**Background**

A builder of automated guided vehicles (AGVs) needs a twin-wheel drive and steering module with suspension. It carries part of a heavy factory vehicle, drives it and points it in any direction, including on the spot. About 200 modules are needed a year. This is a middle-priced industrial product: buyers compare prices, but downtime costs them more.

**Goals**

- Carry 1,600 kg on the module.
- Give 140 N m continuously at the driving axle, pull 1,000 N at the treads before rolling resistance, and reach 1 m/s.
- Give 370 N m continuously about the steering axis, turn 120° to either side and steer at 90°/s.
- Keep both wheels loaded on a 3° cross slope, and take a 4 mm rise at full load without reaching the end of the suspension's stroke.
- Hold the load on a 5% ramp with the power off.
- Prevent the steering from overrunning its cables if the controls fail.
- Let a worn wheel be changed without opening the gearing.

**Constraints**

- Supply: 48 V, with 2,250 W of rated motor power in all. The motor controllers stay in the vehicle, and every lead must unplug from the module.
- Mounting: the vehicle's underside takes six M10 screws, 125 mm to either side of the steering axis and at 30 mm ahead, 30 mm behind and 130 mm behind it. Their ends may stand out 5 mm.
- Height: at most 530 mm from floor to mounting face at rated load. Between the two rows of screws the bay is open for 200 mm above that face, from 110 mm ahead of the axis backwards.
- Below the face, the turning parts must stay within a 550 mm circle about the steering axis.
- Mass: at most 100 kg.
- Environment: indoor factory floors, with dust and mopping water.

The designer's answer:

## What 1,600 kg asks of two wheels

The load is 15.7 kN, or 7,850 N a wheel. At 140 N m, a pull of 1,000 N allows wheels up to 280 mm. At an axle speed of 100 rpm, 1 m/s needs at least 191 mm. I take 230 mm wheels, 65 mm wide, with a 218 mm track. They pull 140 / 0.115 = 1,217 N.

Turning on the spot is the harder case. With a friction of 0.6, each tread scrubs about its own middle: 2 × 0.6 × 7,850 × 0.065 / 4 = 153 N m. Rolling resistance of 3% adds 0.03 × 15,700 × 0.109 = 51 N m.

## Turning without dragging the treads

| Option | At the brief's limits | Result |
|---|---|---|
| Solid axle | 0.6 × 15,700 × 0.109 = 1,027 N m to turn | Far over 370 N m |
| A motor per wheel, steering by speed difference | 70 N m a wheel gives 70 / 0.115 × 0.218 = 133 N m | Far below 370 N m |
| One traction motor, open differential, separate steering drive | About 200 N m to turn | Chosen |

The differential lets the wheels roll against each other while the steering drive turns the module.

## Fitting the motor between the wheels

The wheels leave 153 mm between them. Laid fore and aft, the motor with its brake and encoder would reach 350 mm from the axle, outside the 275 mm radius. So it stands upright on the steering axis, and its tail enters the 184 mm bore of the slewing ring.

A 10:1 planetary reducer and a 12:36 bevel pair make 30:1. The motor's 5 N m becomes 150 N m, or 140 N m at 93.5% efficiency. Its 1,500 W sustains that torque to 1,500 × 0.935 / 140 = 10 rad/s, about 1.15 m/s.

The reducer is only 52 mm long because it has no output bearings. Two taper roller bearings in the adapter carry the bevel pinion, whose hub is also the coupling.

The crown gear is 118 mm across its teeth and cannot enter the housing's 78 mm side bores. The housing therefore splits through the axle into a bowl and a cap, located by two dowels.

Each wheel's half shaft runs in two taper bearings in a steel boss bolted to its arm. The vehicle's weight goes from wheel to boss to arm and bypasses the differential.

## Sharing the load on uneven floors

On a 3° slope the wheels differ by 218 × sin 3° = 11.4 mm, more than the suspension's 10 mm of travel from the middle. The axle therefore hangs in a cradle that rolls on two 25 mm pins. Polyurethane pads meet it at 3.6°.

Struts over the wheels would have 309 − 115 = 194 mm up to the base plate, and those I need are 258 mm between eyes. Instead, two arms swing on a shaft 195 mm behind the axle, and struts stand in front. The struts' lever is 351 mm, so each carries 15,700 × 195 / 351 / 2 = 4.36 kN.

One 7 mm spring, 63 mm across, would see 8 × 4,360 × 56 / (π × 7³) = 1,810 MPa. Three nested springs share the force at 95.5 N/mm a strut. At rated load they leave 5.4 mm of wheel travel, and the bump stop is touched after 4.3 mm.

- **Upper cross rod, 16 mm:** 4,360 × 38 mm / 399 mm³ = 415 MPa between the arms. It is quenched and tempered 42CrMo4, at about 900 MPa yield.
- **Arms, 11.5 mm thick:** about 143 MPa beside the boss, where they are 42 mm deep without the blend.
- **Roll pins:** 7,850 N each. At the 350 N m peak, the pull at the floor adds 3,043 × 389 / 217 = 5,460 N to one pin.

## Steering drive and its end stops

| Item | Needed | Given |
|---|---|---|
| Steering motor, 2.39 N m at 175:1 | 370 N m | 418 N m before losses; 370 at 88.5% |
| Steering speed | 90°/s | 3,000 rpm / 175 = 103°/s |
| Ring teeth | 370 / 0.1575 = 2,350 N | 26 mm face, about 136 MPa at the root |
| Slewing bearing | 15.7 kN and, at peak pull, 3,043 × 0.449 = 1,366 N m of tilt; together 0.44 × 15.7 + 3.0 + 2 × 1.366 / 0.247 = 21 kN | 180 kN static |
| Traction motor, 5 N m at 30:1 | 140 N m | 150 N m before losses |

A dog on the toothed ring trips a limit switch at about 140° to either side and meets a stop pin at 144°.

## Plates, bars and three castings at 200 a year

| Pieces | Material | Process | What it asks of the shape |
|---|---|---|---|
| Steering and base plates, roll lugs | S355 | Laser, mill flat, tap | Flat seats for ring and lugs |
| Cradle sides, cross plates, tie tube | S355 | Laser or saw, weld, ream in line | Tabs and slots that locate the plates |
| Swing arms | S355 | Laser, grind, bore | Countersinks on both faces, so one arm serves either side |
| Roll pins, cross rods, pivot shaft, half shafts, differential case | 42CrMo4 | Turn, grind | Round shapes, reliefs at shoulders |
| Bosses, adapter, spacer bars, steering dog, strut bodies, rods and eyes | C45 | Turn, mill | Bearing seats in line |
| Gears, cross pin | 16MnCr5 | Turn, cut, case-harden | Bevel pair lapped together |
| Strut cups | Aluminium 6061-T6 | Turn | Open bore |
| Springs | Spring steel | Coil, grind ends, shot-peen | Flat seats |
| Housing halves, wheel hubs | Ductile iron | Sand cast, machine | Draft and fillets, not yet modelled on the hubs |
| Treads | TPU | Mould on the hub | Bonded rim |
| Cable tray | PA12 | Sinter from powder | Rounded throat for the leads |

Motors, reducer, slewing bearing, differential gears, bearings, bushes, seals and sockets are bought.

## Leads that turn with the axle

Five 7 mm robot cables leave the traction motor on the steering axis and make one wide turn of about 0.7 m, which ends along the rim of a nylon tray. At 140° they twist about 200° a metre, against 360° allowed. All leads end in seven sockets, each with its own coding or pin count.

## Building it, and reaching it later

1. Weld and ream the cradle.
2. Build the differential, the pinion in its adapter, and the two bosses.
3. Screw the adapter to the reducer and the bowl to the adapter, lay in the differential and close the cap.
4. Add the arms and bosses.
5. Join the ring to its plates and fit the steering drive.
6. Pin on the cradle, then the axle; coil the leads.
7. Fit the struts and wheels last.

Six M8 screws release a wheel. The axle stays closed.

## Check against the brief

| Target | Verdict |
|---|---|
| 1,600 kg | Not yet: the outer cross plates must be thicker for peak pull. The springs leave 5.4 mm of wheel travel; spring life and side loads to be tested |
| 140 N m, 1,000 N, 1 m/s | Pull and speed met by calculation: 1,217 N, 1.15 m/s. 140 N m needs 93.5% efficiency, to be tested |
| 370 N m, ±120°, 90°/s | Range and speed met by calculation: ±140°, 103°/s. 370 N m needs 88.5% efficiency, to be tested |
| 3° slope, 4 mm rise | Slope met: 3.6° to the pads. Rise missed even when rolling freely: the struts' friction can hold the wheels 250 / 95.5 × 195 / 351 = 1.5 mm deeper, which leaves 3.9 of the 5.4 mm. Missed by more at full continuous pull forwards, which adds 1,217 × 185 / 351 / 2 = 321 N a strut and leaves 3.5 mm to the end of the stroke, or 2 mm with that friction |
| Hold on 5% ramp | Met: 10 × 30 / 0.115 = 2,600 N against 785 N, while both wheels grip |
| No overrun | Switches and stops fitted; a full-speed blow to be tested |
| Wheel change, unplugging | Met: six M8 screws a wheel; all nine leads end in the seven sockets |
| 48 V, 2,250 W | Met: 1,500 + 750 W |
| M10 mounting | Met: six threads at the places given; 5 mm screw ends clear the toothed ring by 1 mm |
| 530 mm height | Met: about 475 mm at rated load |
| 200 mm above the face | Met: 170 mm |
| 550 mm circle | Met: about 489 mm with full roll |
| 100 kg | 89 kg estimated; to be weighed |
| Dust and water | To be tested once the strut cups have drains |
| Middle price | Not costed; parts and assembly must be priced before release |

These weak spots stay open:

- The springs reach about 920 MPa at full bump, with an estimated fatigue margin of only 1.2 for 100,000 full strokes. The buyer must say how many to expect.
- Damping is friction alone, about 250 N a strut. The vehicle's bounce with it must be worked out.
- A side force of 15,700 × 109 / 389 = 4.4 kN lifts one wheel. It isn't shown that the arms stay below yield there: their bending and twist must be calculated, then tested.
- The steering motor has no brake, so it holds its angle only under power. If the buyer needs it held without, the motor must get a brake.
- The short reducer and motor shaft are special orders, which their makers have yet to confirm.
- The housing's split screws need a ball-end driver to pass the reducer flange.

## Overstressed cross plates, a short stroke and wet springs

The model that follows still lacks draft and fillets on the wheel hubs, and the three changes below. It can't be released without them.

- At peak pull the loaded outer cross plate sees about 221 MPa from its pin and up to 190 MPa from the 3 kN thrust along the roll axis. Their plain sum is over the 355 MPa yield of S355, so the peak needs a test. At continuous pull the sum is about 243 MPa. Both outer plates must grow from 8 to 12 mm, for about 221 × 8 / 12 + 190 × (8 / 12)² = 232 MPa at peak.
- For the 4 mm rise under pull, all three springs of each strut must be 5 mm longer when free: 5 × 195 / 351 = 2.8 mm more, or 4.8 mm in all after the struts' friction, which must be measured at full load and pull. That adds about 50 to 100 MPa to the springs at full bump, so their fatigue margin must be worked out again.
- The strut cups open upwards in service and have no drain. Each needs a drain hole through its floor, or mopping water will stand round the springs.

design.py (build123d, millimetres) builds the pieces and their assembly, and ends with product, the parts list, where each made piece names the folder of its shop programs. Its other words: bodies: what moves as one, the first standing still; joins: how the copies of a body hold; joints: a tree, each at 0 in the pose drawn; stops: copies that meet at the end of a range; loops: pins that close a linkage; couples: gears, screws, belts and cables; followers: pushed along until they touch; springs: their two ends; cables: drawn only; order: each copy with the way it comes from, and how far; show: about six seconds of the product at work; stands: false if it is held, hung or bolted down; mounted: what a wall, door or bench holds; bends: pressed aside as the other moves; part_of: the larger machine; carries: the load of its use; yearly: how many are made in a year; spec: the ratings, loads, sizes and flows of such a product; drives: what moves each axis; unit: two parts of one bought reducer or screw; tolerances: datums, sizes and fits that matter, by piece. Part 1 of 4:

FILE: design.py
"""Twin-wheel AGV drive and steering module with suspension. It stands wheels up, as on the bench; in service the toothed ring is on top."""

import math

from build123d import *


# ---------------------------------------------------------------- fits and standards

EDGE = 0.5  # lead-in on bores and shaft ends
RIM_BREAK = 0.5  # chamfer on the cut edges of the large plates, on both faces
FIT = 0.04  # comes off the shaft in a sliding or running fit
TIGHT = 0.015  # goes on the shaft under a rolling bearing, m5
PRESS = 0.03  # comes off the seat of a bearing cup
FLOAT = 0.2  # end play of a strut's eye, and of the gears in their case
FORK_SHIM, FORK_PLAY = 1, 0.1  # at each thrust face of the welded cradle: a shim, picked between 0.1 and 2, and the play that it leaves
GAP = 0.06  # between the fixed and the moving part of a bought unit
SHIM = 0.5
CLEAR = {5: 5.5, 6: 6.6, 8: 9, 10: 11}  # clearance holes
PITCH = {5: 0.8, 6: 1, 8: 1.25, 10: 1.5, 12: 1.75}  # metric coarse threads
FINE = 1.5  # pitch of the large threads
CAP_HEAD = {5: (8.5, 4), 6: (10, 5), 8: (13, 6), 10: (16, 8)}  # ISO 4762: head diameter, key
SINK = {5: 11.2, 6: 13.44}  # countersinks for ISO 10642
COUNTERBORE = {5: 9.5, 6: 11, 10: 18.5}
SMALL_DOWEL = (6, 12)  # in the dog and the lugs
PRESSURE_ANGLE = 20
DRAFT, CAST_FILLET = 2, 4
SHAFT_D = 25  # output shafts of both reducers
KEY_W, KEY_H, KEY_L = 8, 7, 25  # DIN 6885 A
KEY_SEAT, KEY_HUB = 4, 3.3  # depth of its keyway in shaft and hub

# ---------------------------------------------------------------- slewing ring and steering gears

RING_MODULE, RING_TEETH = 1.75, 180
RING_T = 28
RING_BORE, RING_SPLIT = 184, 247  # of the inner ring
RING_PROUD, RING_RECESS = 6, 3  # the inner ring's faces against the toothed ring's
RACE = 6  # half the diagonal of the row of crossed rollers
RING_PCD = 284
RING_SINK = 13  # counterbores
RING_SCREWS = (0, 40, -40, 120, -120, 160, -160)  # nine stations, counted from the front
RING_DOWELS = (80, -80)  # the other two stations
INNER_PCD, INNER_SCREWS, INNER_SINK = 214, 12, 6  # the heads are sunk, under the cable tray
INNER_DOWELS = (75, -105)
DOWEL_D, DOWEL_L, DOWEL_DEEP = 8, 16, 7
STEER_TEETH, STEER_BACKLASH = 36, 0.15  # the pinion
STEER_FACE, STEER_HUB_D = 26, 40
STEER_Y = RING_MODULE * (RING_TEETH + STEER_TEETH) / 2
STEER_RANGE, STEER_STOP = 140, 144  # to the limit switches, to the stop pins

# ---------------------------------------------------------------- steering gearmotor

STEER_RATIO = 35
STEER_FLANGE, STEER_FLANGE_T, STEER_CORNER = 90, 10, 12
STEER_PCD, STEER_PILOT, STEER_COLLAR = 100, 70, 30
STEER_FRAME = 80
STEER_BOX_L, STEER_MOTOR_L = 72, 78
STEER_CAP_D, STEER_CAP_L = 60, 20  # encoder cover
STEER_CARRIER = (60, -30, -12)  # planet carrier: diameter, ends
STEER_ROTOR = (14, 42, -140, -84, -160)  # shaft, core, the core's ends, tail
STEER_OUTLETS = ((18, 132), (11, 110))  # glands of the power and encoder cables: diameter, depth under the flange

# ---------------------------------------------------------------- steering plate and what it carries

PLATE_T = 11  # the base plate's too; both are milled flat for the slewing ring
MOUNT_FRONT, MOUNT_HALF, MOUNT_CORNER = 130, 140, 8
MOUNT_SIDE = (-45, 140)  # ends of the straight sides
MOUNT_SHOULDER, MOUNT_TAIL = (122, 180), (47, 236)  # corners of the outline
MOUNT_HOLES = [(side * 125, y) for side in (1, -1) for y in (-30, 30, 130)]  # M10, clear of the dog's track; the vehicle's screws may stand out 5
DOG_IN, DOG_OUT, DOG_T = 136.5, 151.5, 5  # from the steering axis
DOG_SPAN, DOG_SCREW, DOG_DOWEL = 17.5, 6, 10  # degrees from its middle: to the stop pin that it meets, to its screws, to its dowels
DOG_BORES = (SMALL_DOWEL[0], SMALL_DOWEL[0] + 0.3)  # the first dowel locates it; the second has play, and backs the first in a hard blow
DOG_RAMP = (30, 1.5)  # slope, height
DOG_TAP, DOG_DOWEL_DEEP = 10, 7.5  # in the toothed ring, well outside its raceway
STOP_R, STOP_ANGLE = (DOG_IN + DOG_OUT) / 2, STEER_STOP + DOG_SPAN
STOP_D, STOP_SHANK = 12, 9
STOP_HEAD_D, STOP_HEAD_T = 24, 5.5
STOP_THREAD, STOP_STUD, STOP_RELIEF = 10, 13, 7.7
STOP_WASHER, STOP_NUT = (10.5, 20, 2), (16, 8.4)  # ISO 7089, ISO 4032
SWITCH_R, SWITCH_ANGLE = 148.5, 153
SWITCH_THREAD, SWITCH_PITCH = 12, 1
SWITCH_D, SWITCH_L = 16, 26
PLUNGER_D, PLUNGER_UP = 8, 3
TRAY_Y, TRAY_R, TRAY_H = 20, 112, 22  # the cable tray: its middle, inner radius and height
TRAY_FLOOR, TRAY_WALL = 3, 2.5
THROAT_D, THROAT_WALL, THROAT_H = 100, 6, 10  # its rounded mouth, about the steering axis
TRAY_EAR_AT, TRAY_EAR_R, TRAY_EARS = 123, 12, (-52, 43, 137, 232)
LIMITER_D, LIMITER_FLANGE, LIMITER_T = 9, 14, 1  # steel sleeves take the screws' preload off the plastic
P_CLIP_D, P_CLIP_W, P_CLIP_T, P_CLIP_LINER = 18, 15, 1, 1.8  # P-clip; its liner squeezes the bundle of five leads
P_CLIP_HOLE, P_CLIP_REACH, P_CLIP_END = 6.4, 19, 26  # its screw and the end of its legs, from the bundle's middle
P_CLIP_ANGLE = 15  # its screw lies between two of the inner ring's
BRACKET_X, BRACKET_Y = 85, 178
BRACKET_W, BRACKET_FOOT, BRACKET_DROP = 70, 32, 132
BRACKET_T, BRACKET_CORNER = 4, 5
BRACKET_SCREWS = [(side * 22, -21) for side in (1, -1)]
POWER_SOCKET, SIGNAL_SOCKET = 40, 16  # panel threads
POWER_GLAND, SIGNAL_GLAND = (32, 28), (13, 14)  # behind the flanges, to grip the cables: diameter, length
SOCKET_L, SOCKET_FLANGE_T, SOCKET_PLAY = 15, 3, 0.4
POWER_DROP, SIGNAL_DROP, SIGNAL_X = 102, 60, 17
BRAKE_DROP = 32  # one bracket serves on either side; on the left this hole stays free

# ---------------------------------------------------------------- base plate and roll pivot; heights count from the base plate's face

BASE_D, BASE_BORE = 316, 172
BASE_Z = STEER_CAP_L + STEER_MOTOR_L + STEER_BOX_L + PLATE_T + RING_PROUD + RING_T + PLATE_T
RING_Z = BASE_Z - PLATE_T - RING_T
MOUNT_Z = RING_Z - RING_PROUD - PLATE_T
THICK = 12  # lugs and cradle sides
ROLL_H = 35
ROLL_RANGE = 4  # the pads are met at 3.6 degrees and squeezed from there
LUG_W, LUG_SLOPE = 124, 25
LUG_R, LUG_CORNER = 30, 8  # at the ridge, at the eaves
LUG_NOTCH = (13, 8)
LUG_SCREWS, LUG_DOWEL = (18, 52), 35  # from its middle; they come up through the base plate
LUG_TAP, LUG_DOWEL_DEEP, LUG_SINK = 17, 7, 6.5
PIN_D = 25  # roll pins and pivot shaft
PIN_HEAD_D, PIN_HEAD_T = 47, 5
PIN_RELIEF, PIN_HEAD_GAP = 2, 0.5
PIN_GROOVE_D, PIN_GROOVE_W = 23, 9  # for the tip of the collar's screw
BUSH_OD, BUSH_L = 28, 11.5
BUSH_FLANGE, BUSH_WALL = 35, 1.5
COLLAR_D, COLLAR_W = 40, 16  # DIN 705 A 25
PADS = [(x * 79, y * 62) for x in (1, -1) for y in (1, -1)]
PAD_D, PAD_H, PAD_STUD = 20, 5, 10

# ---------------------------------------------------------------- cradle and arms; points are (y, height)

AXLE_H = 309
ARM_X, ARM_T = 55, 11.5  # inner face; both faces are ground
SIDE_X = ARM_X + ARM_T + BUSH_WALL + FORK_PLAY + FORK_SHIM  # inner face
CRADLE_LOW, CRADLE_TOP = 10, 52  # the rail
POST_FOOT, CRADLE_BACK, POST_BLEND = 20, 160, 40
CROSS_T = 8
CROSS_IN, CROSS_OUT = 69, 93.5  # inner faces of a pair of cross plates
CROSS_R, CROSS_SLOPE = 26, 19
TAB_W, TAB_L, TAB_PLAY = 20, 10, 0.5  # they locate the cross plates in the sides
TIE = (150, 150)  # a tube is welded between the posts, behind the reducer
TIE_D, TIE_WALL = 48.3, 4  # EN 10219
TIE_HOLE = 40  # in both sides, for the mandrel that centres the tube while it is welded
LUG_Y = CROSS_OUT + CROSS_T + FORK_SHIM + FORK_PLAY + BUSH_WALL  # inner face
COLLAR_Y = (CROSS_IN + CROSS_T + CROSS_OUT) / 2
LOWER_EYE, UPPER_EYE = (-136, 27), (-163, 284)
PIVOT, SPACER = (195, 239), (-123, 279)
REAR_SPACER = (160, 244)  # beside the pivot, so that both arms bear a side load
EAR_R, PIVOT_R = 17, 30
ARM_BOSS_R, ARM_BLEND = 52, 86
ARM_REAR_BLEND = 240  # toward the pivot
SWING = 3  # degrees each way: 10 mm at the wheels
SPACER_D, ROD_D = 24, 16
SLEEVE_D = 18  # a sleeve keeps each upper eye off its arm, where a step would notch the rod
LOCK_ANGLE = 240  # the rods' set screws point up from under the ears
WASHER_D, WASHER_T = 32, 3
END_TAP = 16

# ---------------------------------------------------------------- struts; lengths count from the lower eye

STRUT_X = 99
EYE_D, EYE_W, EYE_EDGE = 34, 33, 1.2
EYE_BLEND = 7  # the ring runs into the neck on an end mill's radius
EYE_NECK_D, EYE_NECK = 24, 31
EYE_BORE, EYE_BUSH_L = 24, 35  # an elastic bush, which follows the rod as it bends
EYE_THREAD, EYE_STUD = 12, 19
EYE_RELIEF = (9.4, 3)  # DIN 76: diameter, width
TUBE_D, TUBE_FOOT = 38, 18.5
TUBE_BORE = 28
SEAT_D, SEAT_AT, SEAT_T = 67, 51, 21  # the spring collar
SEAT_RECESS = 1
SEAT_THREAD, SEAT_ADJUST = 40, 8
COLLAR_LOCK, COLLAR_TOMMY = 90, (40, 140)  # angles of its set screw and spanner holes, at the back
TOMMY_D, TOMMY_DEEP = 6, 7
GLAND_THREAD, GLAND_L = 32, 13
GLAND_D, GLAND_T, GLAND_NOSE = 46, 4, (33, 1)  # the inner spring's seat; the nose centres it and carries the core spring
GLAND_BUSH = (23, 15)  # diameter, length
GLAND_PINS, GLAND_HOLE = 39, 4  # for a pin spanner: span and diameter
RELIEF_W, RELIEF_DEEP = 3, 1.2  # behind the fine threads
PISTON_ROD_D, PISTON_L = 20, 12
ROD_KEY, ROD_KEY_DEEP = 8, 8  # hexagon socket in the rod's head
ROD_KEY_PILOT = (8.2, 11)  # its pilot hole
FRICTION_RING, FRICTION_GRIP = (21, 6), 0.2  # its groove in the head: diameter, width; its squeeze in the tube
PISTON_LIP = 22.6  # the ring snaps over it
CUP_D, CUP_L = 69, 84
CUP_BORE, CUP_T, CUP_STEP = 65, 7, 2  # the step centres the inner spring
SPRING_D, SPRING_WIRE = 63, 7
SPRING_COILS, SPRING_FREE = 7, 223  # right-handed, 20 N/mm
# Two more springs nest in the cup, in opposite hands. With 95.5 N/mm in all, the three carry a strut's 4.35 kN at the rated load with 5.4 mm of wheel travel in hand.
# All three are of chrome-silicon-vanadium valve spring wire, shot-peened and preset.
# Their seat lies one coil below the cup's mouth
INNER_SPRING_D, INNER_SPRING_WIRE, INNER_SPRING_L = 47.5, 7, 96
INNER_SPRING_COILS, INNER_SPRING_FREE = 7.75, 123.5  # 47.5 N/mm
CORE_SPRING_D, CORE_SPRING_WIRE, CORE_SPRING_L = 32, 5, INNER_SPRING_L - GLAND_NOSE[1]
CORE_SPRING_COILS, CORE_SPRING_FREE = 11.5, 120  # 28 N/mm
BUMPER_BORE, BUMPER_L, BUMPER_GIVE = 12, 6, 2  # on the tube's floor; it is squeezed so far at the end of the stroke
BUFFER_BORE, BUFFER_D, BUFFER_L, BUFFER_GIVE = 19.5, 27, 5, 1  # stretched over the rod, on its head, for the rebound


def strut_length(swing):
    """Between the eyes, with the arms swung toward the base plate."""
    eye = Vector(UPPER_EYE) - Vector(PIVOT)
    return round((Vector(PIVOT) + eye.rotate(Axis.Z, swing) - Vector(LOWER_EYE)).length, 1)


STRUT_L = strut_length(0)
STRUT_LEAN = math.degrees(math.atan2(LOWER_EYE[0] - UPPER_EYE[0], UPPER_EYE[1] - LOWER_EYE[1]))
BUMP = STRUT_L - strut_length(SWING) + 0.1
REBOUND = strut_length(-SWING) - STRUT_L + 0.1
CEILING = STRUT_L - EYE_NECK - CUP_T  # the inner spring's seat in the cup
INNER_SPRING_AT = CEILING - INNER_SPRING_L
TUBE_TOP = INNER_SPRING_AT - GLAND_T
PISTON_AT = TUBE_TOP - GLAND_L - REBOUND + BUFFER_GIVE - BUFFER_L - PISTON_L
TUBE_FLOOR = PISTON_AT - BUMP + BUMPER_GIVE - BUMPER_L
SPRING_AT = SEAT_AT + SEAT_T - SEAT_RECESS
SPRING_L = CEILING - CUP_STEP - SPRING_AT
ROD_HALF = STRUT_X + EYE_BUSH_L / 2 + FLOAT

# ---------------------------------------------------------------- axle housing; lengths count from the middle of the axle

SPHERE_R, HOUSING_COLLAR_D = 72.5, 102
NECK_D, NECK_END = 83, 69
NECK_ROOT, NECK_TURNED, NECK_SPIGOT = 50, 59.5, 3  # the spigot sits in the adapter
NECK_BORE, NECK_LIP, NECK_ROOM = 48, 67, 63  # a lip round the pinion's collar keeps the grease in its bearings
NECK_PCD, NECK_SEAT = 72, 61  # its screws, which go in from inside
CAVITY_R, CAVITY_HALF = 65, 41
HOUSING_BORE_L = 18
HOUSING_TAP = 10  # blind, so that no grease passes the O-rings
SPLIT_SCREWS = [(x * 48, y * 44.5) for x in (1, -1) for y in (1, -1)]  # they clamp the split; their heads are sunk in the bowl, close to the arms
SPLIT_SEAT, SPLIT_TAP = 20, 12
HOUSING_DOWELS = ((20, 62), (26, -60))  # out of step, so that the cap fits one way only
HOUSING_DOWEL, HOUSING_DOWEL_DEEP = (5, 12), 7
DOWEL_PAD = (14, 12)  # cast inside, away from the crown gear: diameter, height
PLUG_D, PLUG_PITCH, PLUG_L = 10, 1, 8  # DIN 908
PLUG_HEAD, PLUG_RING = 14, 1
PLUG_Z, PLUG_SEAT, PLUG_SPOT = 12, 69.5, 16  # the bowl's port fills, the cap's shows the level
ADAPTER_D, ADAPTER_T, ADAPTER_FLATS = 122, 33, 109
ADAPTER_PCD, ADAPTER_SINK = 100, 12
ADAPTER_RECESS, ADAPTER_BORE, ADAPTER_TAP = 3, 57, 11

# ---------------------------------------------------------------- traction reducer and motor

REDUCER_RATIO = 10
REDUCER_D, REDUCER_L = 108, 52
REDUCER_FLANGE, REDUCER_FLANGE_T, REDUCER_CORNER = 120, 20, 4.5
REDUCER_PILOT, REDUCER_NOSE, REDUCER_MOUTH = 80, 2.5, 64
REDUCER_SHAFT, REDUCER_COLLAR = 30, 46
REDUCER_CARRIER = (82, -18, -3)  # planet carrier: diameter, ends
CLAMP_D, CLAMP_SLIT, SUN_D = 40, 1.5, 12  # the clamping hub
CLAMP_X, CLAMP_Z, CLAMP_SEAT = 14.5, 13, 5  # its screw, from the motor's face
ACCESS_D = 10  # for the key to that screw
MOTOR_FRAME, MOTOR_L, MOTOR_FLANGE_T = 110, 126, 10
MOTOR_LAND, MOTOR_NOTCH, MOTOR_RIB, MOTOR_FLUTE = 30.5, 35, 52, 9.5  # the corners of its frame
MOTOR_PCD, MOTOR_PILOT, MOTOR_TAP = 130, 95, 17
MOTOR_SHAFT_D, MOTOR_SHAFT = 19, 30
ROTOR_D, ROTOR_SHAFT_D, ROTOR_ENDS = 58, 20, (-98, -22)
BRAKE_D, BRAKE_L = 96, 44
ENCODER_D, ENCODER_L = 80, 26
OUTLET_D, OUTLET_L = 30, 14  # the gland that grips its five leads
REDUCER_AT = NECK_END + ADAPTER_T  # its output face
MOTOR_AT = REDUCER_AT + REDUCER_L

# ---------------------------------------------------------------- bevel stage

# module, teeth, the mate's teeth, face width, profile shift, tooth thickness shift
PINION = (3.25, 12, 36, 20, 0.3, 0.1)
CROWN = (3.25, 36, 12, 20, -0.3, -0.1)
SPIDER = (3, 10, 16, 9, 0.2, 0)
SIDE_GEAR = (3, 16, 10, 9, -0.2, 0)
BEVEL_BACKLASH, BEVEL_DEDENDUM = 0.2, 1.2
PINION_BEARING = (40, 62, 15)  # two 32908, back to back in the adapter
PINION_RACE = ((54, 0), (58.8, 12))  # their outer raceway, from the ring's back
PINION_SPACER = ADAPTER_T - 2 * PINION_BEARING[2]  # between the two
PINION_RINGS = 50  # outside of shim and spacer
PINION_COLLAR_D, PINION_COLLAR = 46.5, 63
PINION_FLOOR, PINION_END = 69, 101  # ends of the bore
PINION_BOLT_AT = 45  # seat of the screw that draws it onto the reducer's shaft and clamps both cones
KEY_RELIEF = (33, 3)  # where the keyway runs out: diameter, width
CROWN_BACK, CROWN_TAP = 31, 7.5
CROWN_D, CROWN_LAND = 110, 5  # the rim behind the teeth
CROWN_PCD, CROWN_SCREWS = 84, 8

# ---------------------------------------------------------------- differential

CASE_BEARING = (45, 68, 12)  # 6909
CASE_D, CASE_END, CASE_BORE = 68, 28, 25
CASE_FLANGE_D, CASE_FLANGE_T = 100, 6
CASE_SHOULDER_D, CASE_SEAT = 52, 38
SIDE_BACK, SPIDER_BACK = 20.5, 27  # backs of the gears
THRUST_T, WINDOW_R, WINDOW_EDGE = 1, 8.5, 1
SIDE_WASHER, SPIDER_WASHER, WASHER_PILOT = (28, 38), (15, 24), 0.8  # each sits on a pilot on its gear's back
CROSS_PIN_D, CROSS_PIN_L = 12, 67
LOCK_PIN_D, LOCK_PIN_L, LOCK_PIN_AT = 3, 30, 30.5
SPLINE_MODULE, SPLINE_TEETH, SPLINE_BACKLASH = 1, 22, 0.1
SPLINE_D = SPLINE_MODULE * (SPLINE_TEETH + 2)
SPLINE_FROM, SPLINE_TO, SPLINE_RUN_OUT = 10, 22, 6

# ---------------------------------------------------------------- bosses, half shafts and wheels

BOSS_FLANGE_D, BOSS_FLANGE_T = 106, 10
BOSS_SPIGOT_D, BOSS_BARREL_D = 78, 76
BOSS_FROM, BOSS_TO = 38.5, 112
BOSS_PCD, BOSS_ANGLES = 91, (45, 75, 105, 135)  # its screws, to either side of the split
BOSS_SCREWS = 2 * len(BOSS_ANGLES)
O_RING_AT, O_RING_CORD = 50.5, 2
O_RING_GROOVE = (74.8, 2.65)  # ISO 3601: diameter, width
WHEEL_BEARING = (35, 62, 18)  # 32007
CUP_RACE = ((50, 0), (58, 14))  # its outer raceway, from the ring's back
BORE_CLIP = (65, 2)  # DIN 472 62: groove, thickness
CLIP_AT, CLIP_PLAY = 82.5, 0.15
SEAL_D, SEAL_W = 45, 8
WAIST_D, WAIST_TO = 19, 38
NUT_THREAD, NUT_FROM = 30, 52
NUT_D, NUT_T = 45, 9  # KMK 6
NUT_LOCK, NUT_LOCK_AT = 270, 4  # its locking screw, which a key reaches through a port in the boss: angle, place
CONE_SPACER_D = 45  # the nut is tightened against a spacer between the cones
FLANGE_AT, FLANGE_D, FLANGE_T = 113, 80, 10
WHEEL_SPIGOT = (40, 8)  # diameter, length
WHEEL_PCD, WHEEL_SCREWS = 62, 6
WHEEL_D, WHEEL_W, TREAD_R = 230, 65, 5
WHEEL_X = 76.5  # inner face
RIM_D, RIM_BORE, WEB_T = 215, 200, 10
WEB_HOLE_D, WEB_HOLE_PCD = 36, 132
WEB_AT = FLANGE_AT + FLANGE_T

UP = (Align.CENTER, Align.CENTER, Align.MIN)
DOWN = (Align.CENTER, Align.CENTER, Align.MAX)


# ---------------------------------------------------------------- sketches and patterns


def polar(radius, degrees):
    return radius * math.cos(math.radians(degrees)), radius * math.sin(math.radians(degrees))


def circle_of(diameter, count, start=0):
    return [polar(diameter / 2, start + 360 * k / count) for k in range(count)]


def from_front(radius, angles):
    return [polar(radius, angle - 90) for angle in angles]


def chamfered(corners):
    """The (diameter, z) points of a turned outline; a third number breaks that corner by so much."""
    points = []
    for k, (d, z, *edge) in enumerate(corners):
        if not edge:
            points.append((d, z))
            continue
        for other in (corners[k - 1], corners[(k + 1) % len(corners)]):
            way = Vector((other[0] - d) / 2, other[1] - z).normalized() * edge[0]
            points.append((d + 2 * way.X, z + way.Y))
    return points


def half_section(corners):
    """The sketch that is revolved about z."""
    with BuildSketch(Plane.XZ) as section:
        with BuildLine():
            Polyline(*[(d / 2, z) for d, z in chamfered(corners)], close=True)
        make_face()
    return section.sketch


def ring_section(bore, outside, low, high, edge=0):
    broken = (edge,) if edge else ()
    return half_section([(bore, low), (outside, low, *broken), (outside, high, *broken), (bore, high)])


def tangent(point, centre, radius, side, point_radius=0):
    """Where the line from a point, or from a circle about it, touches a circle on its left (1) or right (-1)."""
    span = Vector(centre) - Vector(point)
    normal = span.normalized().rotate(Axis.Z, side * (90 + math.degrees(math.asin((radius - point_radius) / span.length))))
    return tuple(Vector(centre) + normal * radius)[:2]


def nearest(sketch, *points):
    return [sketch.vertices().sort_by_distance((*point, 0))[0] for point in points]


def involute(radius, base):
    angle = math.acos(min(base / radius, 1))
    return math.tan(angle) - angle


def gear_outline(module, teeth, backlash, addendum=1, dedendum=1.25):
    """An involute spur gear with a tooth on +x."""
    pitch = module * teeth / 2
    base, root, tip = pitch * math.cos(math.radians(PRESSURE_ANGLE)), pitch - dedendum * module, pitch + addendum * module
    half = lambda r: math.degrees((math.pi * module / 2 - backlash) / 2 / pitch + involute(pitch, base) - involute(r, base))
    edges, step = [], 360 / teeth
    for k in range(teeth):
        rise, fall = ([polar(r, k * step + way * half(r)) for r in (root, pitch, tip)[::-way]] for way in (-1, 1))
        edges += [Edge.make_three_point_arc(*rise), Edge.make_line(rise[-1], fall[0]), Edge.make_three_point_arc(*fall),
                  Edge.make_line(fall[-1], polar(root, (k + 1) * step - half(root)))]
    return Face(Wire(edges))


class Bevel:
    """A straight bevel gear about +z, with the apex of its cones at the origin and a tooth space on +x."""

    def __init__(self, module, teeth, mate, face, shift, thicken):
        self.teeth, self.cone = teeth, math.atan2(teeth, mate)
        self.heel = module * math.hypot(teeth, mate) / 2
        self.toe = self.heel - face
        self.tip, self.root = module * (1 + shift), -module * (BEVEL_DEDENDUM - shift)
        self.back = self.heel * math.tan(self.cone)  # pitch radius on the back cone
        self.base = self.back * math.cos(math.radians(PRESSURE_ANGLE))
        self.space = module * (math.pi / 2 - 2 * shift * math.tan(math.radians(PRESSURE_ANGLE)) - thicken) + BEVEL_BACKLASH / 2

    def corner(self, along, height):
        """(diameter, z) at a distance from the apex, on the cone that stands so high over the pitch cone at the heel."""
        rise = height * along / self.heel
        return 2 * (along * math.sin(self.cone) + rise * math.cos(self.cone)), along * math.cos(self.cone) - rise * math.sin(self.cone)

    def rim(self):
        """The blank's corners, from under the toe over the tips to under the heel."""
        return [self.corner(self.toe, self.root - 0.7), self.corner(self.toe, self.tip), self.corner(self.heel, self.tip), self.corner(self.heel, self.root - 0.7)]

    def flank(self, height, along, side):
        """A point of the tooth space's flank, in the plane square to the pitch line at that distance from the apex."""
        half = self.space / 2 / self.back - involute(self.back, self.base) + involute(self.back + height, self.base)
        d, z = self.corner(self.heel, height)
        point = Vector(*polar(d / 2, side * math.degrees(half) / math.cos(self.cone)), z)
        return point * (along / point.dot(Vector(math.sin(self.cone), 0, math.cos(self.cone))))

    def space_outline(self, along):
        start = max(self.root, self.base - self.back)
        heights = [start + (self.tip + 0.3 - start) * (k / 6) ** 1.5 for k in range(7)]
        left, right = ([self.flank(h, along, side) for h in heights] for side in (1, -1))
        foot = [left[0], *(self.flank(self.root, along, side) for side in (1, -1) if start > self.root), right[0]]
        top = [right[-1], *(self.flank(self.tip + 1.5, along, side) for side in (-1, 1)), left[-1]]
        lines = [Edge.make_line(a, b) for run in (foot, top) for a, b in zip(run, run[1:])]
        return Wire([Edge.make_spline(left), Edge.make_spline(right), *lines])

    def spaces(self):
        space = Solid.make_loft([self.space_outline(self.toe - 1.5), self.space_outline(self.heel + 1.5)], ruled=True)
        return [space.rotate(Axis.Z, 360 * k / self.teeth) for k in range(self.teeth)]


def holes(d, depth, points=((0, 0),), top=0, plane=Plane.XY, edge=0):
    """Cuts holes down from a plane into the part that is being built; edge is the chamfer at their mouths."""
    with Locations(plane.offset(top).location), Locations(*points):
        Cylinder(d / 2, depth, align=DOWN, mode=Mode.SUBTRACT)
        if edge:
            Cone(d / 2, d / 2 + edge, edge, align=DOWN, mode=Mode.SUBTRACT)


def hexagon(flats, top, depth):
    return Solid.extrude(Face(Wire.make_polygon([(*polar(flats / math.sqrt(3), 60 * k), top) for k in range(6)])), (0, 0, -depth))


def dowel_slot(d, pins):
    """The second dowel of a pair sits in a short slot that points at the first."""
    span = Vector(pins[1]) - Vector(pins[0])
    with BuildSketch() as slot:
        with Locations(pins[1]):
            SlotOverall(d + 1.5, d + 0.1, math.degrees(math.atan2(span.Y, span.X)))
    return slot.sketch


UNDER = Plane.XY.rotated((0, 180, 0))  # for holes that go up; x is mirrored


def under(points):
    return [(-x, y) for x, y in points]


RING_HOLES = from_front(RING_PCD / 2, RING_SCREWS)
RING_PINS = from_front(RING_PCD / 2, RING_DOWELS)
INNER_HOLES = circle_of(INNER_PCD, INNER_SCREWS)
INNER_PINS = from_front(INNER_PCD / 2, INNER_DOWELS)
STEER_HOLES = circle_of(STEER_PCD, 4, 45)
STEER_TAPS = [(x, STEER_Y + y) for x, y in STEER_HOLES]
BRACKET_TAPS = [(side * BRACKET_X + x, BRACKET_Y + y) for side in (1, -1) for x, y in BRACKET_SCREWS]
STOPS = from_front(STOP_R, (STOP_ANGLE, -STOP_ANGLE))
SWITCHES = from_front(SWITCH_R, (SWITCH_ANGLE, -SWITCH_ANGLE))
DOG_HOLES, DOG_PINS, DOG_ENDS = (from_front(STOP_R, (angle, -angle)) for angle in (DOG_SCREW, DOG_DOWEL, DOG_SPAN))
TRAY_HOLES = [(x, TRAY_Y + y) for x, y in (polar(TRAY_EAR_AT, angle) for angle in TRAY_EARS)]
P_CLIP_SCREW = polar(INNER_PCD / 2, P_CLIP_ANGLE)
PLATE_TAPS = [*STEER_TAPS, *BRACKET_TAPS, *TRAY_HOLES, P_CLIP_SCREW]  # M6, in the steering plate
LUG_LINE = LUG_Y + THICK / 2
LUG_HOLES = [(side * x, end * LUG_LINE) for end in (1, -1) for side in (1, -1) for x in LUG_SCREWS]
LUG_PINS = [[(side * LUG_DOWEL, end * LUG_LINE) for side in (1, -1)] for end in (1, -1)]
BOSS_HOLES = [polar(BOSS_PCD / 2, side * angle) for side in (1, -1) for angle in BOSS_ANGLES]
NECK_HOLES = circle_of(NECK_PCD, 6, 30)
ADAPTER_HOLES = circle_of(ADAPTER_PCD, 6, 30)
MOTOR_HOLES = circle_of(MOTOR_PCD, 4, 45)
CROWN_HOLES = circle_of(CROWN_PCD, CROWN_SCREWS, 180 / CROWN_SCREWS)
WHEEL_HOLES = circle_of(WHEEL_PCD, WHEEL_SCREWS)
WEB_HOLES = circle_of(WEB_HOLE_PCD, WHEEL_SCREWS, 180 / WHEEL_SCREWS)
ARM_TIP, ARM_PIVOT, *ARM_SPACERS = ((y, h - AXLE_H) for y, h in (UPPER_EYE, PIVOT, SPACER, REAR_SPACER))


def lock_plane(centre, thickness):
    """The mouth of the set screw that locks a cross rod in an ear."""
    way = Vector(*polar(1, LOCK_ANGLE), 0)
    return Plane(Vector(*centre, thickness / 2) + way * EAR_R, x_dir=(0, 0, 1), z_dir=way)


# ---------------------------------------------------------------- steering


def steering_plate_outline():
    right = [(MOUNT_HALF, MOUNT_SIDE[0]), (MOUNT_HALF, MOUNT_SIDE[1]), MOUNT_SHOULDER, (MOUNT_TAIL[0], MOUNT_SHOULDER[1]), MOUNT_TAIL]
    with BuildSketch() as outline:
        with BuildLine():
            Polyline(*right, *under(right)[::-1])
            ThreePointArc(under(right)[0], (0, -MOUNT_FRONT), right[0])
        make_face()
        fillet(outline.vertices(), MOUNT_CORNER)
        Circle(RING_BORE / 2, mode=Mode.SUBTRACT)
    return outline.sketch


def make_steering_plate():
    """Bolts to the vehicle and carries the inner ring, the steering drive, the cable tray and the sockets."""
    with BuildPart() as plate:
        extrude(steering_plate_outline(), PLATE_T, dir=(0, 0, 1))
        chamfer(plate.faces().filter_by(Plane.XY).edges(), RIM_BREAK)
        for d, points in ((CLEAR[10], INNER_HOLES), (SWITCH_THREAD, SWITCHES)):
            holes(d, PLATE_T, points, PLATE_T)
        for d, points in ((10, MOUNT_HOLES), (6, PLATE_TAPS), (DOWEL_D, INNER_PINS[:1]), (STOP_D, STOPS), (STEER_PILOT, [(0, STEER_Y)])):
            holes(d, PLATE_T, points, PLATE_T, edge=EDGE)
        for d, points in ((10, MOUNT_HOLES), (STEER_PILOT, [(0, STEER_Y)])):
            holes(d, PLATE_T, under(points), plane=UNDER, edge=EDGE)
        holes(COUNTERBORE[10], INNER_SINK, INNER_HOLES, plane=UNDER, edge=EDGE)
        extrude(dowel_slot(DOWEL_D, INNER_PINS), PLATE_T, mode=Mode.SUBTRACT)
    return plate.part


STEER_TIP_D = RING_MODULE * (STEER_TEETH + 2)
STEER_PINION_L = RING_PROUD + STEER_FACE
STEERING_PINION = [(SHAFT_D, 0, EDGE), (STEER_HUB_D, 0, EDGE), (STEER_HUB_D, RING_PROUD), (STEER_TIP_D, RING_PROUD, EDGE),
                   (STEER_TIP_D, STEER_PINION_L, EDGE), (SHAFT_D, STEER_PINION_L, EDGE)]


def hub_keyway(low, high):
    """DIN 6885, on +x."""
    return Solid.make_box(SHAFT_D / 2 + KEY_HUB, KEY_W, high - low, Plane((0, -KEY_W / 2, low)))


def make_steering_pinion():
    with BuildPart() as pinion:
        revolve(half_section(STEERING_PINION), Axis.Z)
        extrude(gear_outline(RING_MODULE, STEER_TEETH, STEER_BACKLASH), STEER_PINION_L, dir=(0, 0, 1), mode=Mode.INTERSECT)
        add(hub_keyway(0, STEER_PINION_L), mode=Mode.SUBTRACT)
    return pinion.part


DOG_HOLLOW = STOP_HEAD_D / 2 + FIT


def dog_outline():
    with BuildSketch() as outline:
        Circle(DOG_OUT)
        Circle(DOG_IN, mode=Mode.SUBTRACT)
        Polygon((0, 0), *from_front(2 * DOG_OUT, (-DOG_SPAN, DOG_SPAN)), align=None, mode=Mode.INTERSECT)
        with Locations(*DOG_ENDS):
            Circle(DOG_HOLLOW, mode=Mode.SUBTRACT)
    return outline.sketch


def make_steering_dog():
    """Its ramps press the limit switches; its hollow ends cradle the stop pins, and dowels take the blow."""
    slope, height = DOG_RAMP
    with BuildPart() as dog:
        extrude(dog_outline(), DOG_T, dir=(0, 0, 1))
        with Locations(*[(x, y, DOG_T) for x, y in DOG_ENDS]):
            Cone(DOG_HOLLOW, DOG_HOLLOW + height / math.tan(math.radians(slope)), height, align=DOWN, mode=Mode.SUBTRACT)
        with Locations(*[(x, y, DOG_T) for x, y in DOG_HOLES]):
            CounterSinkHole(CLEAR[5] / 2, SINK[5] / 2, counter_sink_angle=90)
        for d, pin in zip(DOG_BORES, DOG_PINS):
            holes(d, DOG_T, under([pin]), plane=UNDER, edge=0.3)
    return dog.part


STOP_SHOULDER = PLATE_T - STOP_SHANK
STOP_PIN = [(0, -STOP_STUD), (STOP_THREAD, -STOP_STUD, RELIEF_DEEP), (STOP_THREAD, STOP_SHOULDER - RELIEF_W), (STOP_RELIEF, STOP_SHOULDER - RELIEF_W), (STOP_RELIEF, STOP_SHOULDER),
            (STOP_D - FIT, STOP_SHOULDER, EDGE), (STOP_D - FIT, PLATE_T), (STOP_HEAD_D, PLATE_T), (STOP_HEAD_D, PLATE_T + STOP_HEAD_T, 0.3), (0, PLATE_T + STOP_HEAD_T)]


def make_stop_pin():
    """A nut draws its wide head down on the steering plate."""
    with BuildPart() as pin:
        revolve(half_section(STOP_PIN), Axis.Z)
    return pin.part


def make_cable_tray():
    """The traction motor's leads coil and uncoil on its floor as the unit steers."""
    with BuildPart() as tray:
        with BuildSketch():
            with Locations((0, TRAY_Y)):
                Circle(TRAY_R + TRAY_WALL)
            with Locations(*TRAY_HOLES):
                Circle(TRAY_EAR_R)
            Circle(THROAT_D / 2 + THROAT_WALL / 2, mode=Mode.SUBTRACT)
        extrude(amount=TRAY_FLOOR)
        with BuildSketch(Plane.XZ) as rim:
            with Locations((TRAY_R, 0)):
                Rectangle(TRAY_WALL, TRAY_H, align=Align.MIN)
            fillet(rim.vertices().group_by(Axis.Y)[-1], 0.4 * TRAY_WALL)
        add(revolve(rim.sketch, Axis.Z, mode=Mode.PRIVATE).translate((0, TRAY_Y, 0)))
        with BuildSketch(Plane.XZ) as throat:
            with Locations((THROAT_D / 2, 0)):
                Rectangle(THROAT_WALL, THROAT_H, align=Align.MIN)
            fillet(throat.vertices().group_by(Axis.Y)[-1], 0.45 * THROAT_WALL)
        revolve(throat.sketch, Axis.Z)
        holes(LIMITER_D, TRAY_FLOOR, under([*TRAY_HOLES, P_CLIP_SCREW]), TRAY_FLOOR)
    return tray.part


SOCKET_HOLES = [(POWER_SOCKET, 0, POWER_DROP), (SIGNAL_SOCKET, SIGNAL_X, SIGNAL_DROP), (SIGNAL_SOCKET, -SIGNAL_X, SIGNAL_DROP), (SIGNAL_SOCKET, 0, BRAKE_DROP)]


def make_socket_bracket():
    """The foot lies under z = 0 and the leg hangs in front of y = 0."""
    t = BRACKET_T
    with BuildPart() as bracket:
        with BuildSketch(Plane.YZ) as section:
            Polygon((0, 0), (-BRACKET_FOOT, 0), (-BRACKET_FOOT, -t), (-t, -t), (-t, -BRACKET_DROP), (0, -BRACKET_DROP), align=None)
        extrude(amount=BRACKET_W / 2, both=True)
        fillet(bracket.edges().filter_by(Axis.X).sort_by_distance((0, 0, 0))[0], 2 * t)
        fillet(bracket.edges().filter_by(Axis.X).sort_by_distance((0, -t, -t))[0], t)
        fillet(bracket.edges().filter_by(Axis.Y).group_by(Axis.Z)[0] + bracket.edges().filter_by(Axis.Z).group_by(Axis.Y)[0], BRACKET_CORNER)
        holes(CLEAR[6], t, BRACKET_SCREWS)
        for d, x, drop in SOCKET_HOLES:
            holes(d + SOCKET_PLAY, t, [(x, -drop)], t, Plane.XZ)
    return bracket.part


# ---------------------------------------------------------------- base plate and cradle


def base_plate_outline():
    with BuildSketch() as outline:
        Circle(BASE_D / 2)
        Circle(BASE_BORE / 2, mode=Mode.SUBTRACT)
    return outline.sketch


def make_base_plate():
    with BuildPart() as plate:
        extrude(base_plate_outline(), PLATE_T, dir=(0, 0, 1))
        chamfer(plate.faces().filter_by(Plane.XY).edges(), RIM_BREAK)
        holes(10, PLATE_T, RING_HOLES, PLATE_T)
        holes(6, PLATE_T, PADS, PLATE_T)
        holes(DOWEL_D, DOWEL_DEEP + 1, under(RING_PINS[:1]), plane=UNDER, edge=EDGE)
        extrude(dowel_slot(DOWEL_D, RING_PINS), DOWEL_DEEP + 1, mode=Mode.SUBTRACT)
        holes(CLEAR[6], PLATE_T, LUG_HOLES, PLATE_T)
        holes(COUNTERBORE[6], LUG_SINK, LUG_HOLES, plane=UNDER)
        for pins in LUG_PINS:
            holes(SMALL_DOWEL[0], PLATE_T, pins[:1], PLATE_T)
            extrude(dowel_slot(SMALL_DOWEL[0], pins), PLATE_T, mode=Mode.SUBTRACT)
    return plate.part


def gable(half, radius, slope):
    """The corners of a roof whose ridge is rounded about the roll axis."""
    ridge = ROLL_H + radius / math.cos(math.radians(slope))
    eaves = ridge - half * math.tan(math.radians(slope))
    return [(half, eaves), (0, ridge), (-half, eaves)]


LUG_FOOT = Plane((0, 0, THICK / 2), x_dir=(1, 0, 0), z_dir=(0, -1, 0))
FOOT_TAPS, FOOT_PINS = ([(side * x, 0) for side in (1, -1) for x in places] for places in (LUG_SCREWS, [LUG_DOWEL]))


def lug_outline(foot=0):
    roof = gable(LUG_W / 2, LUG_R, LUG_SLOPE)
    with BuildSketch() as outline:
        Polygon((-LUG_W / 2, foot), (LUG_W / 2, foot), *roof, align=None)
        fillet(nearest(outline, roof[1]), LUG_R)
        fillet(nearest(outline, roof[0], roof[2]), LUG_CORNER)
        Rectangle(LUG_NOTCH[0], 2 * LUG_NOTCH[1], mode=Mode.SUBTRACT)
    return outline.sketch


def make_roll_lug():
    with BuildPart() as lug:
        extrude(lug_outline(), THICK, dir=(0, 0, 1))
        holes(BUSH_OD, THICK, [(0, ROLL_H)], THICK, edge=EDGE)
        holes(6, LUG_TAP, FOOT_TAPS, plane=LUG_FOOT)
        holes(SMALL_DOWEL[0], LUG_DOWEL_DEEP, FOOT_PINS, plane=LUG_FOOT, edge=0.3)
    return lug.part


ROLL_PIN_L = LUG_Y + THICK + PIN_HEAD_GAP - CROSS_IN
PIN_GROOVE = [COLLAR_Y - CROSS_IN + side * PIN_GROOVE_W / 2 for side in (-1, 1)]
ROLL_PIN = [(0, 0), (PIN_D - FIT, 0, 1), (PIN_D - FIT, PIN_GROOVE[0]), (PIN_GROOVE_D, PIN_GROOVE[0]), (PIN_GROOVE_D, PIN_GROOVE[1]), (PIN_D - FIT, PIN_GROOVE[1]),
            (PIN_D - FIT, ROLL_PIN_L - PIN_RELIEF), (PIN_D - 1, ROLL_PIN_L - PIN_RELIEF), (PIN_D - 1, ROLL_PIN_L),
            (PIN_HEAD_D, ROLL_PIN_L), (PIN_HEAD_D, ROLL_PIN_L + PIN_HEAD_T, EDGE), (0, ROLL_PIN_L + PIN_HEAD_T)]


def make_roll_pin():
    with BuildPart() as pin:
        revolve(half_section(ROLL_PIN), Axis.Z)
    return pin.part


TAB_H = (CRADLE_LOW + CRADLE_TOP) / 2


def cradle_side_outline():
    """Drawn in (y, height): an ear for the struts, a rail, and a gusseted post for the arms' pivot."""
    foot, heel, knee = (POST_FOOT, CRADLE_TOP), (CRADLE_BACK, CRADLE_LOW), (-CROSS_OUT - CROSS_T, CRADLE_TOP)
    back, front, ear = tangent(heel, PIVOT, PIVOT_R, -1), tangent(foot, PIVOT, PIVOT_R, 1), tangent(knee, LOWER_EYE, EAR_R, -1)
    chin = (LOWER_EYE[0], CRADLE_LOW)
    with BuildSketch() as outline:
        with BuildLine():
            Polyline(chin, heel, back)
            ThreePointArc(back, (PIVOT[0], PIVOT[1] + PIVOT_R), front)
            Polyline(front, foot, knee, ear)
            ThreePointArc(ear, (LOWER_EYE[0] - EAR_R, LOWER_EYE[1]), chin)
        make_face()
        fillet(nearest(outline, foot, heel), POST_BLEND)
        with Locations(*[(end * (y + CROSS_T / 2), TAB_H) for end in (1, -1) for y in (CROSS_IN, CROSS_OUT)]):
            Rectangle(CROSS_T + TAB_PLAY, TAB_W + TAB_PLAY, mode=Mode.SUBTRACT)
        with Locations(TIE):
            Circle(TIE_HOLE / 2, mode=Mode.SUBTRACT)
    return outline.sketch


def make_cradle_side():
    with BuildPart() as side:
        extrude(cradle_side_outline(), THICK, dir=(0, 0, 1))
        chamfer(side.faces().filter_by(Plane.XY).edges(), RIM_BREAK)
        holes(PIN_D, THICK, [PIVOT], THICK, edge=EDGE)
        holes(ROD_D, THICK, [LOWER_EYE], THICK, edge=EDGE)
        holes(6, EAR_R, plane=lock_plane(LOWER_EYE, THICK))
    return side.part


def make_cross_plate():
    ridge = gable(0, CROSS_R, CROSS_SLOPE)[1][1]
    roof = gable((ridge - CRADLE_TOP) / math.tan(math.radians(CROSS_SLOPE)), CROSS_R, CROSS_SLOPE)
    with BuildPart() as plate:
        with BuildSketch() as outline:
            Polygon((-SIDE_X, CRADLE_LOW), (SIDE_X, CRADLE_LOW), (SIDE_X, CRADLE_TOP), *roof, (-SIDE_X, CRADLE_TOP), align=None)
            fillet(nearest(outline, roof[1]), CROSS_R)
            with Locations((0, TAB_H)):
                Rectangle(2 * (SIDE_X + TAB_L), TAB_W)
        extrude(amount=CROSS_T)
        holes(PIN_D, CROSS_T, [(0, ROLL_H)], CROSS_T, edge=EDGE)
    return plate.part


def make_tie_tube():
    """It keeps the cradle's sides from twisting against each other under steering torque and side loads."""
    with BuildPart() as tube:
        with BuildSketch():
            Circle(TIE_D / 2)
            Circle(TIE_D / 2 - TIE_WALL, mode=Mode.SUBTRACT)
        extrude(amount=SIDE_X, both=True)
    return tube.part


# ---------------------------------------------------------------- arms and rods


def swing_arm_outline():
    """Drawn in (y, z) about the axle."""
    top, low = ((tangent(ARM_PIVOT, ARM_TIP, EAR_R, -side, PIVOT_R), tangent(ARM_TIP, ARM_PIVOT, PIVOT_R, side, EAR_R)) for side in (1, -1))
    with BuildSketch() as outline:
        with BuildLine():
            Line(*top)
            ThreePointArc(top[1], (ARM_PIVOT[0] + PIVOT_R, ARM_PIVOT[1]), low[1])
            Line(*low[::-1])
            ThreePointArc(low[0], (ARM_TIP[0] - EAR_R, ARM_TIP[1]), top[0])
        make_face()
        with Locations(Rot(0, 0, -90)):  # its seam lies inside the arm
            Circle(ARM_BOSS_R)
        fillet(nearest(outline, (-ARM_BOSS_R, -20)), ARM_BLEND)
        fillet(nearest(outline, (ARM_BOSS_R, -30)), ARM_REAR_BLEND)
    return outline.sketch


def make_swing_arm():
    with BuildPart() as arm:
        extrude(swing_arm_outline(), ARM_T, dir=(0, 0, 1))
        chamfer(arm.faces().filter_by(Plane.XY).edges(), RIM_BREAK)
        for d, centre in ((BOSS_SPIGOT_D, (0, 0)), (BUSH_OD, ARM_PIVOT), (ROD_D, ARM_TIP)):
            holes(d, ARM_T, [centre], ARM_T, edge=EDGE)
            holes(d, ARM_T, under([centre]), plane=UNDER, edge=EDGE)
        holes(CLEAR[6], ARM_T, BOSS_HOLES, ARM_T)
        with Locations(*ARM_SPACERS), Locations(Pos(0, 0, ARM_T), Rot(180, 0, 0)):  # sunk from both faces, so that one arm serves on either side
            CounterSinkHole(CLEAR[6] / 2, SINK[6] / 2, ARM_T, counter_sink_angle=90)
        holes(6, EAR_R, plane=lock_plane(ARM_TIP, ARM_T))
    return arm.part


def tapped_bar(half):
    """A bar that is the same at both ends, each tapped M6; half lists its outside from the middle to one end."""
    end = half[-1][1]
    half = [*half, (6, end, EDGE), (6, end - END_TAP), (0, end - END_TAP)]
    return [(d, -z, *edge) for d, z, *edge in half[::-1]] + half


PIVOT_SHAFT = tapped_bar([(PIN_D - FIT, SIDE_X + THICK, 1)])
SPACER_BAR = tapped_bar([(SPACER_D, ARM_X, EDGE)])
CROSS_ROD = tapped_bar([(ROD_D - FIT, ROD_HALF, 1)])


def make_pivot_shaft():
    with BuildPart() as shaft:
        revolve(half_section(PIVOT_SHAFT), Axis.Z)
    return shaft.part

def make_spacer_bar():
    with BuildPart() as bar:
        revolve(half_section(SPACER_BAR), Axis.Z)
    return bar.part


def make_cross_rod():
    with BuildPart() as rod:
        revolve(half_section(CROSS_ROD), Axis.Z)
    return rod.part


def make_end_washer():
    with BuildPart() as washer:
        Cylinder(WASHER_D / 2, WASHER_T, align=UP)
        Hole(CLEAR[6] / 2)
    return washer.part


# ---------------------------------------------------------------- struts

EYE_SHANK = [(0, EYE_D / 2), (EYE_NECK_D, EYE_D / 2), (EYE_NECK_D, EYE_NECK, EDGE), (EYE_RELIEF[0], EYE_NECK), (EYE_RELIEF[0], EYE_NECK + EYE_RELIEF[1]),
             (EYE_THREAD, EYE_NECK + EYE_RELIEF[1] + (EYE_THREAD - EYE_RELIEF[0]) / 2), (EYE_THREAD, EYE_NECK + EYE_STUD, RELIEF_DEEP), (0, EYE_NECK + EYE_STUD)]


def eye_outline():
    with BuildSketch() as outline:
        Circle(EYE_D / 2)
        Rectangle(EYE_NECK_D + 2, EYE_D / 2, align=(Align.CENTER, Align.MIN))
        fillet(nearest(outline, (EYE_NECK_D / 2, 10), (-EYE_NECK_D / 2, 10)), EYE_BLEND)
    return outline.sketch


def make_strut_eye():
    """The ring lies about x; neck and M12 stud point along z."""
    with BuildPart() as eye:
        extrude(Plane.YZ * eye_outline(), EYE_W / 2, both=True)
        chamfer(eye.edges().filter_by(Plane.YZ), EYE_EDGE)
        revolve(half_section(EYE_SHANK), Axis.Z)
        for face in (Plane.YZ, Plane.ZY):
            holes(EYE_BORE, EYE_W / 2, top=EYE_W / 2, plane=face, edge=EDGE)
    return eye.part


SEAT_END, GLAND_END = SEAT_AT + SEAT_T + SEAT_ADJUST, TUBE_TOP - GLAND_L
STRUT_BODY = [(EYE_THREAD, TUBE_FLOOR), (EYE_THREAD, EYE_NECK, EDGE), (EYE_NECK_D + 0.2, EYE_NECK), (EYE_NECK_D + 0.2, TUBE_FOOT, EDGE),
              (TUBE_D, TUBE_FOOT, 1.5), (TUBE_D, SEAT_AT), (SEAT_THREAD, SEAT_AT + 1), (SEAT_THREAD, SEAT_END - 1), (TUBE_D, SEAT_END), (TUBE_D, TUBE_TOP, EDGE),
              (GLAND_THREAD, TUBE_TOP, EDGE), (GLAND_THREAD, GLAND_END), (GLAND_THREAD + 0.5, GLAND_END), (GLAND_THREAD + 0.5, GLAND_END - RELIEF_W),
              (TUBE_BORE, GLAND_END - RELIEF_W, 1.5), (TUBE_BORE, TUBE_FLOOR)]


def make_strut_body():
    with BuildPart() as body:
        revolve(half_section(STRUT_BODY), Axis.Z)
    return body.part


SPRING_COLLAR = [(SEAT_THREAD, 0, 1), (SEAT_D, 0, EDGE), (SEAT_D, SEAT_T, EDGE), (SPRING_D + 1, SEAT_T), (SPRING_D + 1, SEAT_T - SEAT_RECESS), (SEAT_THREAD, SEAT_T - SEAT_RECESS, 1)]


def radial(d, degrees, z):
    way = Vector(*polar(1, degrees), 0)
    return Plane(way * d / 2 + Vector(0, 0, z), x_dir=(0, 0, 1), z_dir=way)


def make_spring_collar():
    with BuildPart() as collar:
        revolve(half_section(SPRING_COLLAR), Axis.Z)
        holes(6, SEAT_D / 2, plane=radial(SEAT_D, COLLAR_LOCK, SEAT_T / 2))
        for angle in COLLAR_TOMMY:  # for a hook spanner
            holes(TOMMY_D, TOMMY_DEEP, plane=radial(SEAT_D, angle, SEAT_T / 2))
    return collar.part


GLAND_TOP = GLAND_T + GLAND_NOSE[1]
GLAND_LIP = GLAND_TOP - GLAND_BUSH[1]  # the bush stops on it
STRUT_GLAND = [(PISTON_ROD_D + 1, -GLAND_L), (GLAND_THREAD, -GLAND_L, RELIEF_DEEP), (GLAND_THREAD, -RELIEF_W), (GLAND_THREAD - 2 * RELIEF_DEEP, -RELIEF_W),
               (GLAND_THREAD - 2 * RELIEF_DEEP, 0), (GLAND_D, 0, EDGE), (GLAND_D, GLAND_T, EDGE), (GLAND_NOSE[0], GLAND_T), (GLAND_NOSE[0], GLAND_TOP, 0.3),
               (GLAND_BUSH[0], GLAND_TOP, EDGE), (GLAND_BUSH[0], GLAND_LIP), (PISTON_ROD_D + 1, GLAND_LIP)]
GLAND_HOLES = circle_of(GLAND_PINS, 2)


def make_strut_gland():
    with BuildPart() as gland:
        revolve(half_section(STRUT_GLAND), Axis.Z)
        holes(GLAND_HOLE, GLAND_T, GLAND_HOLES, GLAND_T)
    return gland.part


STRUT_ROD_L = CEILING - PISTON_AT
ROD_TAP = EYE_STUD - CUP_T + 3
PISTON_D, PISTON_GROOVE = TUBE_BORE - 0.2, [(PISTON_L + side * FRICTION_RING[1]) / 2 for side in (-1, 1)]
STRUT_ROD = [(0, 0), (PISTON_LIP, 0, EDGE), (PISTON_LIP, PISTON_GROOVE[0]), (FRICTION_RING[0], PISTON_GROOVE[0]), (FRICTION_RING[0], PISTON_GROOVE[1]), (PISTON_D, PISTON_GROOVE[1]),
             (PISTON_D, PISTON_L, EDGE), (PISTON_ROD_D - FIT, PISTON_L), (PISTON_ROD_D - FIT, STRUT_ROD_L, EDGE),
             (EYE_THREAD, STRUT_ROD_L, EDGE), (EYE_THREAD, STRUT_ROD_L - ROD_TAP), (0, STRUT_ROD_L - ROD_TAP)]


def make_strut_rod():
    """Its head carries the friction ring and meets a buffer at either end; a key through the strut's foot holds it while the upper eye is tightened."""
    with BuildPart() as rod:
        revolve(half_section(STRUT_ROD), Axis.Z)
        holes(*ROD_KEY_PILOT, plane=UNDER)
        add(hexagon(ROD_KEY, ROD_KEY_DEEP, ROD_KEY_DEEP), mode=Mode.SUBTRACT)
    return rod.part


STRUT_CUP = [(CUP_BORE, CUP_T - CUP_L, EDGE), (CUP_D, CUP_T - CUP_L, EDGE), (CUP_D, CUP_T, 1.5), (EYE_THREAD + 0.2, CUP_T, EDGE), (EYE_THREAD + 0.2, 0),
             (INNER_SPRING_D + 1, 0), (INNER_SPRING_D + 1, -CUP_STEP), (CUP_BORE, -CUP_STEP)]


def make_strut_cup():
    with BuildPart() as cup:
        revolve(half_section(STRUT_CUP), Axis.Z)
    return cup.part


def make_strut_spring():
    with BuildPart() as spring:
        revolve(ring_section(SPRING_D - 2 * SPRING_WIRE, SPRING_D, 0, SPRING_L), Axis.Z)
    return spring.part


def make_inner_spring():
    with BuildPart() as spring:
        revolve(ring_section(INNER_SPRING_D - 2 * INNER_SPRING_WIRE, INNER_SPRING_D, 0, INNER_SPRING_L), Axis.Z)
    return spring.part


def make_core_spring():
    with BuildPart() as spring:
        revolve(ring_section(CORE_SPRING_D - 2 * CORE_SPRING_WIRE, CORE_SPRING_D, 0, CORE_SPRING_L), Axis.Z)
    return spring.part


# ---------------------------------------------------------------- axle housing

PLUG_PLANE = Plane((0, PLUG_SEAT, PLUG_Z), x_dir=(1, 0, 0), z_dir=(0, 1, 0))
SIDE_FACES = [Plane((side * ARM_X, 0, 0), x_dir=(0, side, 0), z_dir=(side, 0, 0)) for side in (1, -1)]
HALF_BOSS_HOLES = [(x, y) for x, y in BOSS_HOLES if y > 0]


def housing_cavity(dowels):
    """The room for the gears: a ball between two drafted side walls, with a pad round each dowel."""
    lean = CAVITY_R * math.tan(math.radians(DRAFT))
    with BuildPart() as room:
        with BuildSketch(Plane.XZ):
            Polygon((-CAVITY_HALF - lean, -CAVITY_R), (CAVITY_HALF + lean, -CAVITY_R), (CAVITY_HALF - lean, CAVITY_R + 1), (lean - CAVITY_HALF, CAVITY_R + 1), align=None)
        extrude(amount=SPHERE_R, both=True)
        Sphere(CAVITY_R, rotation=(0, 90, 0), mode=Mode.INTERSECT)
        fillet([edge for wall in room.faces().filter_by(GeomType.PLANE) for edge in wall.edges()], CAST_FILLET)
        pad = revolve(half_section([(0, -CAST_FILLET), (DOWEL_PAD[0], -CAST_FILLET), (*DOWEL_PAD, 3), (0, DOWEL_PAD[1])]), Axis.Z, mode=Mode.PRIVATE)
        with Locations(*dowels):
            add(pad, mode=Mode.SUBTRACT)
    return room.part
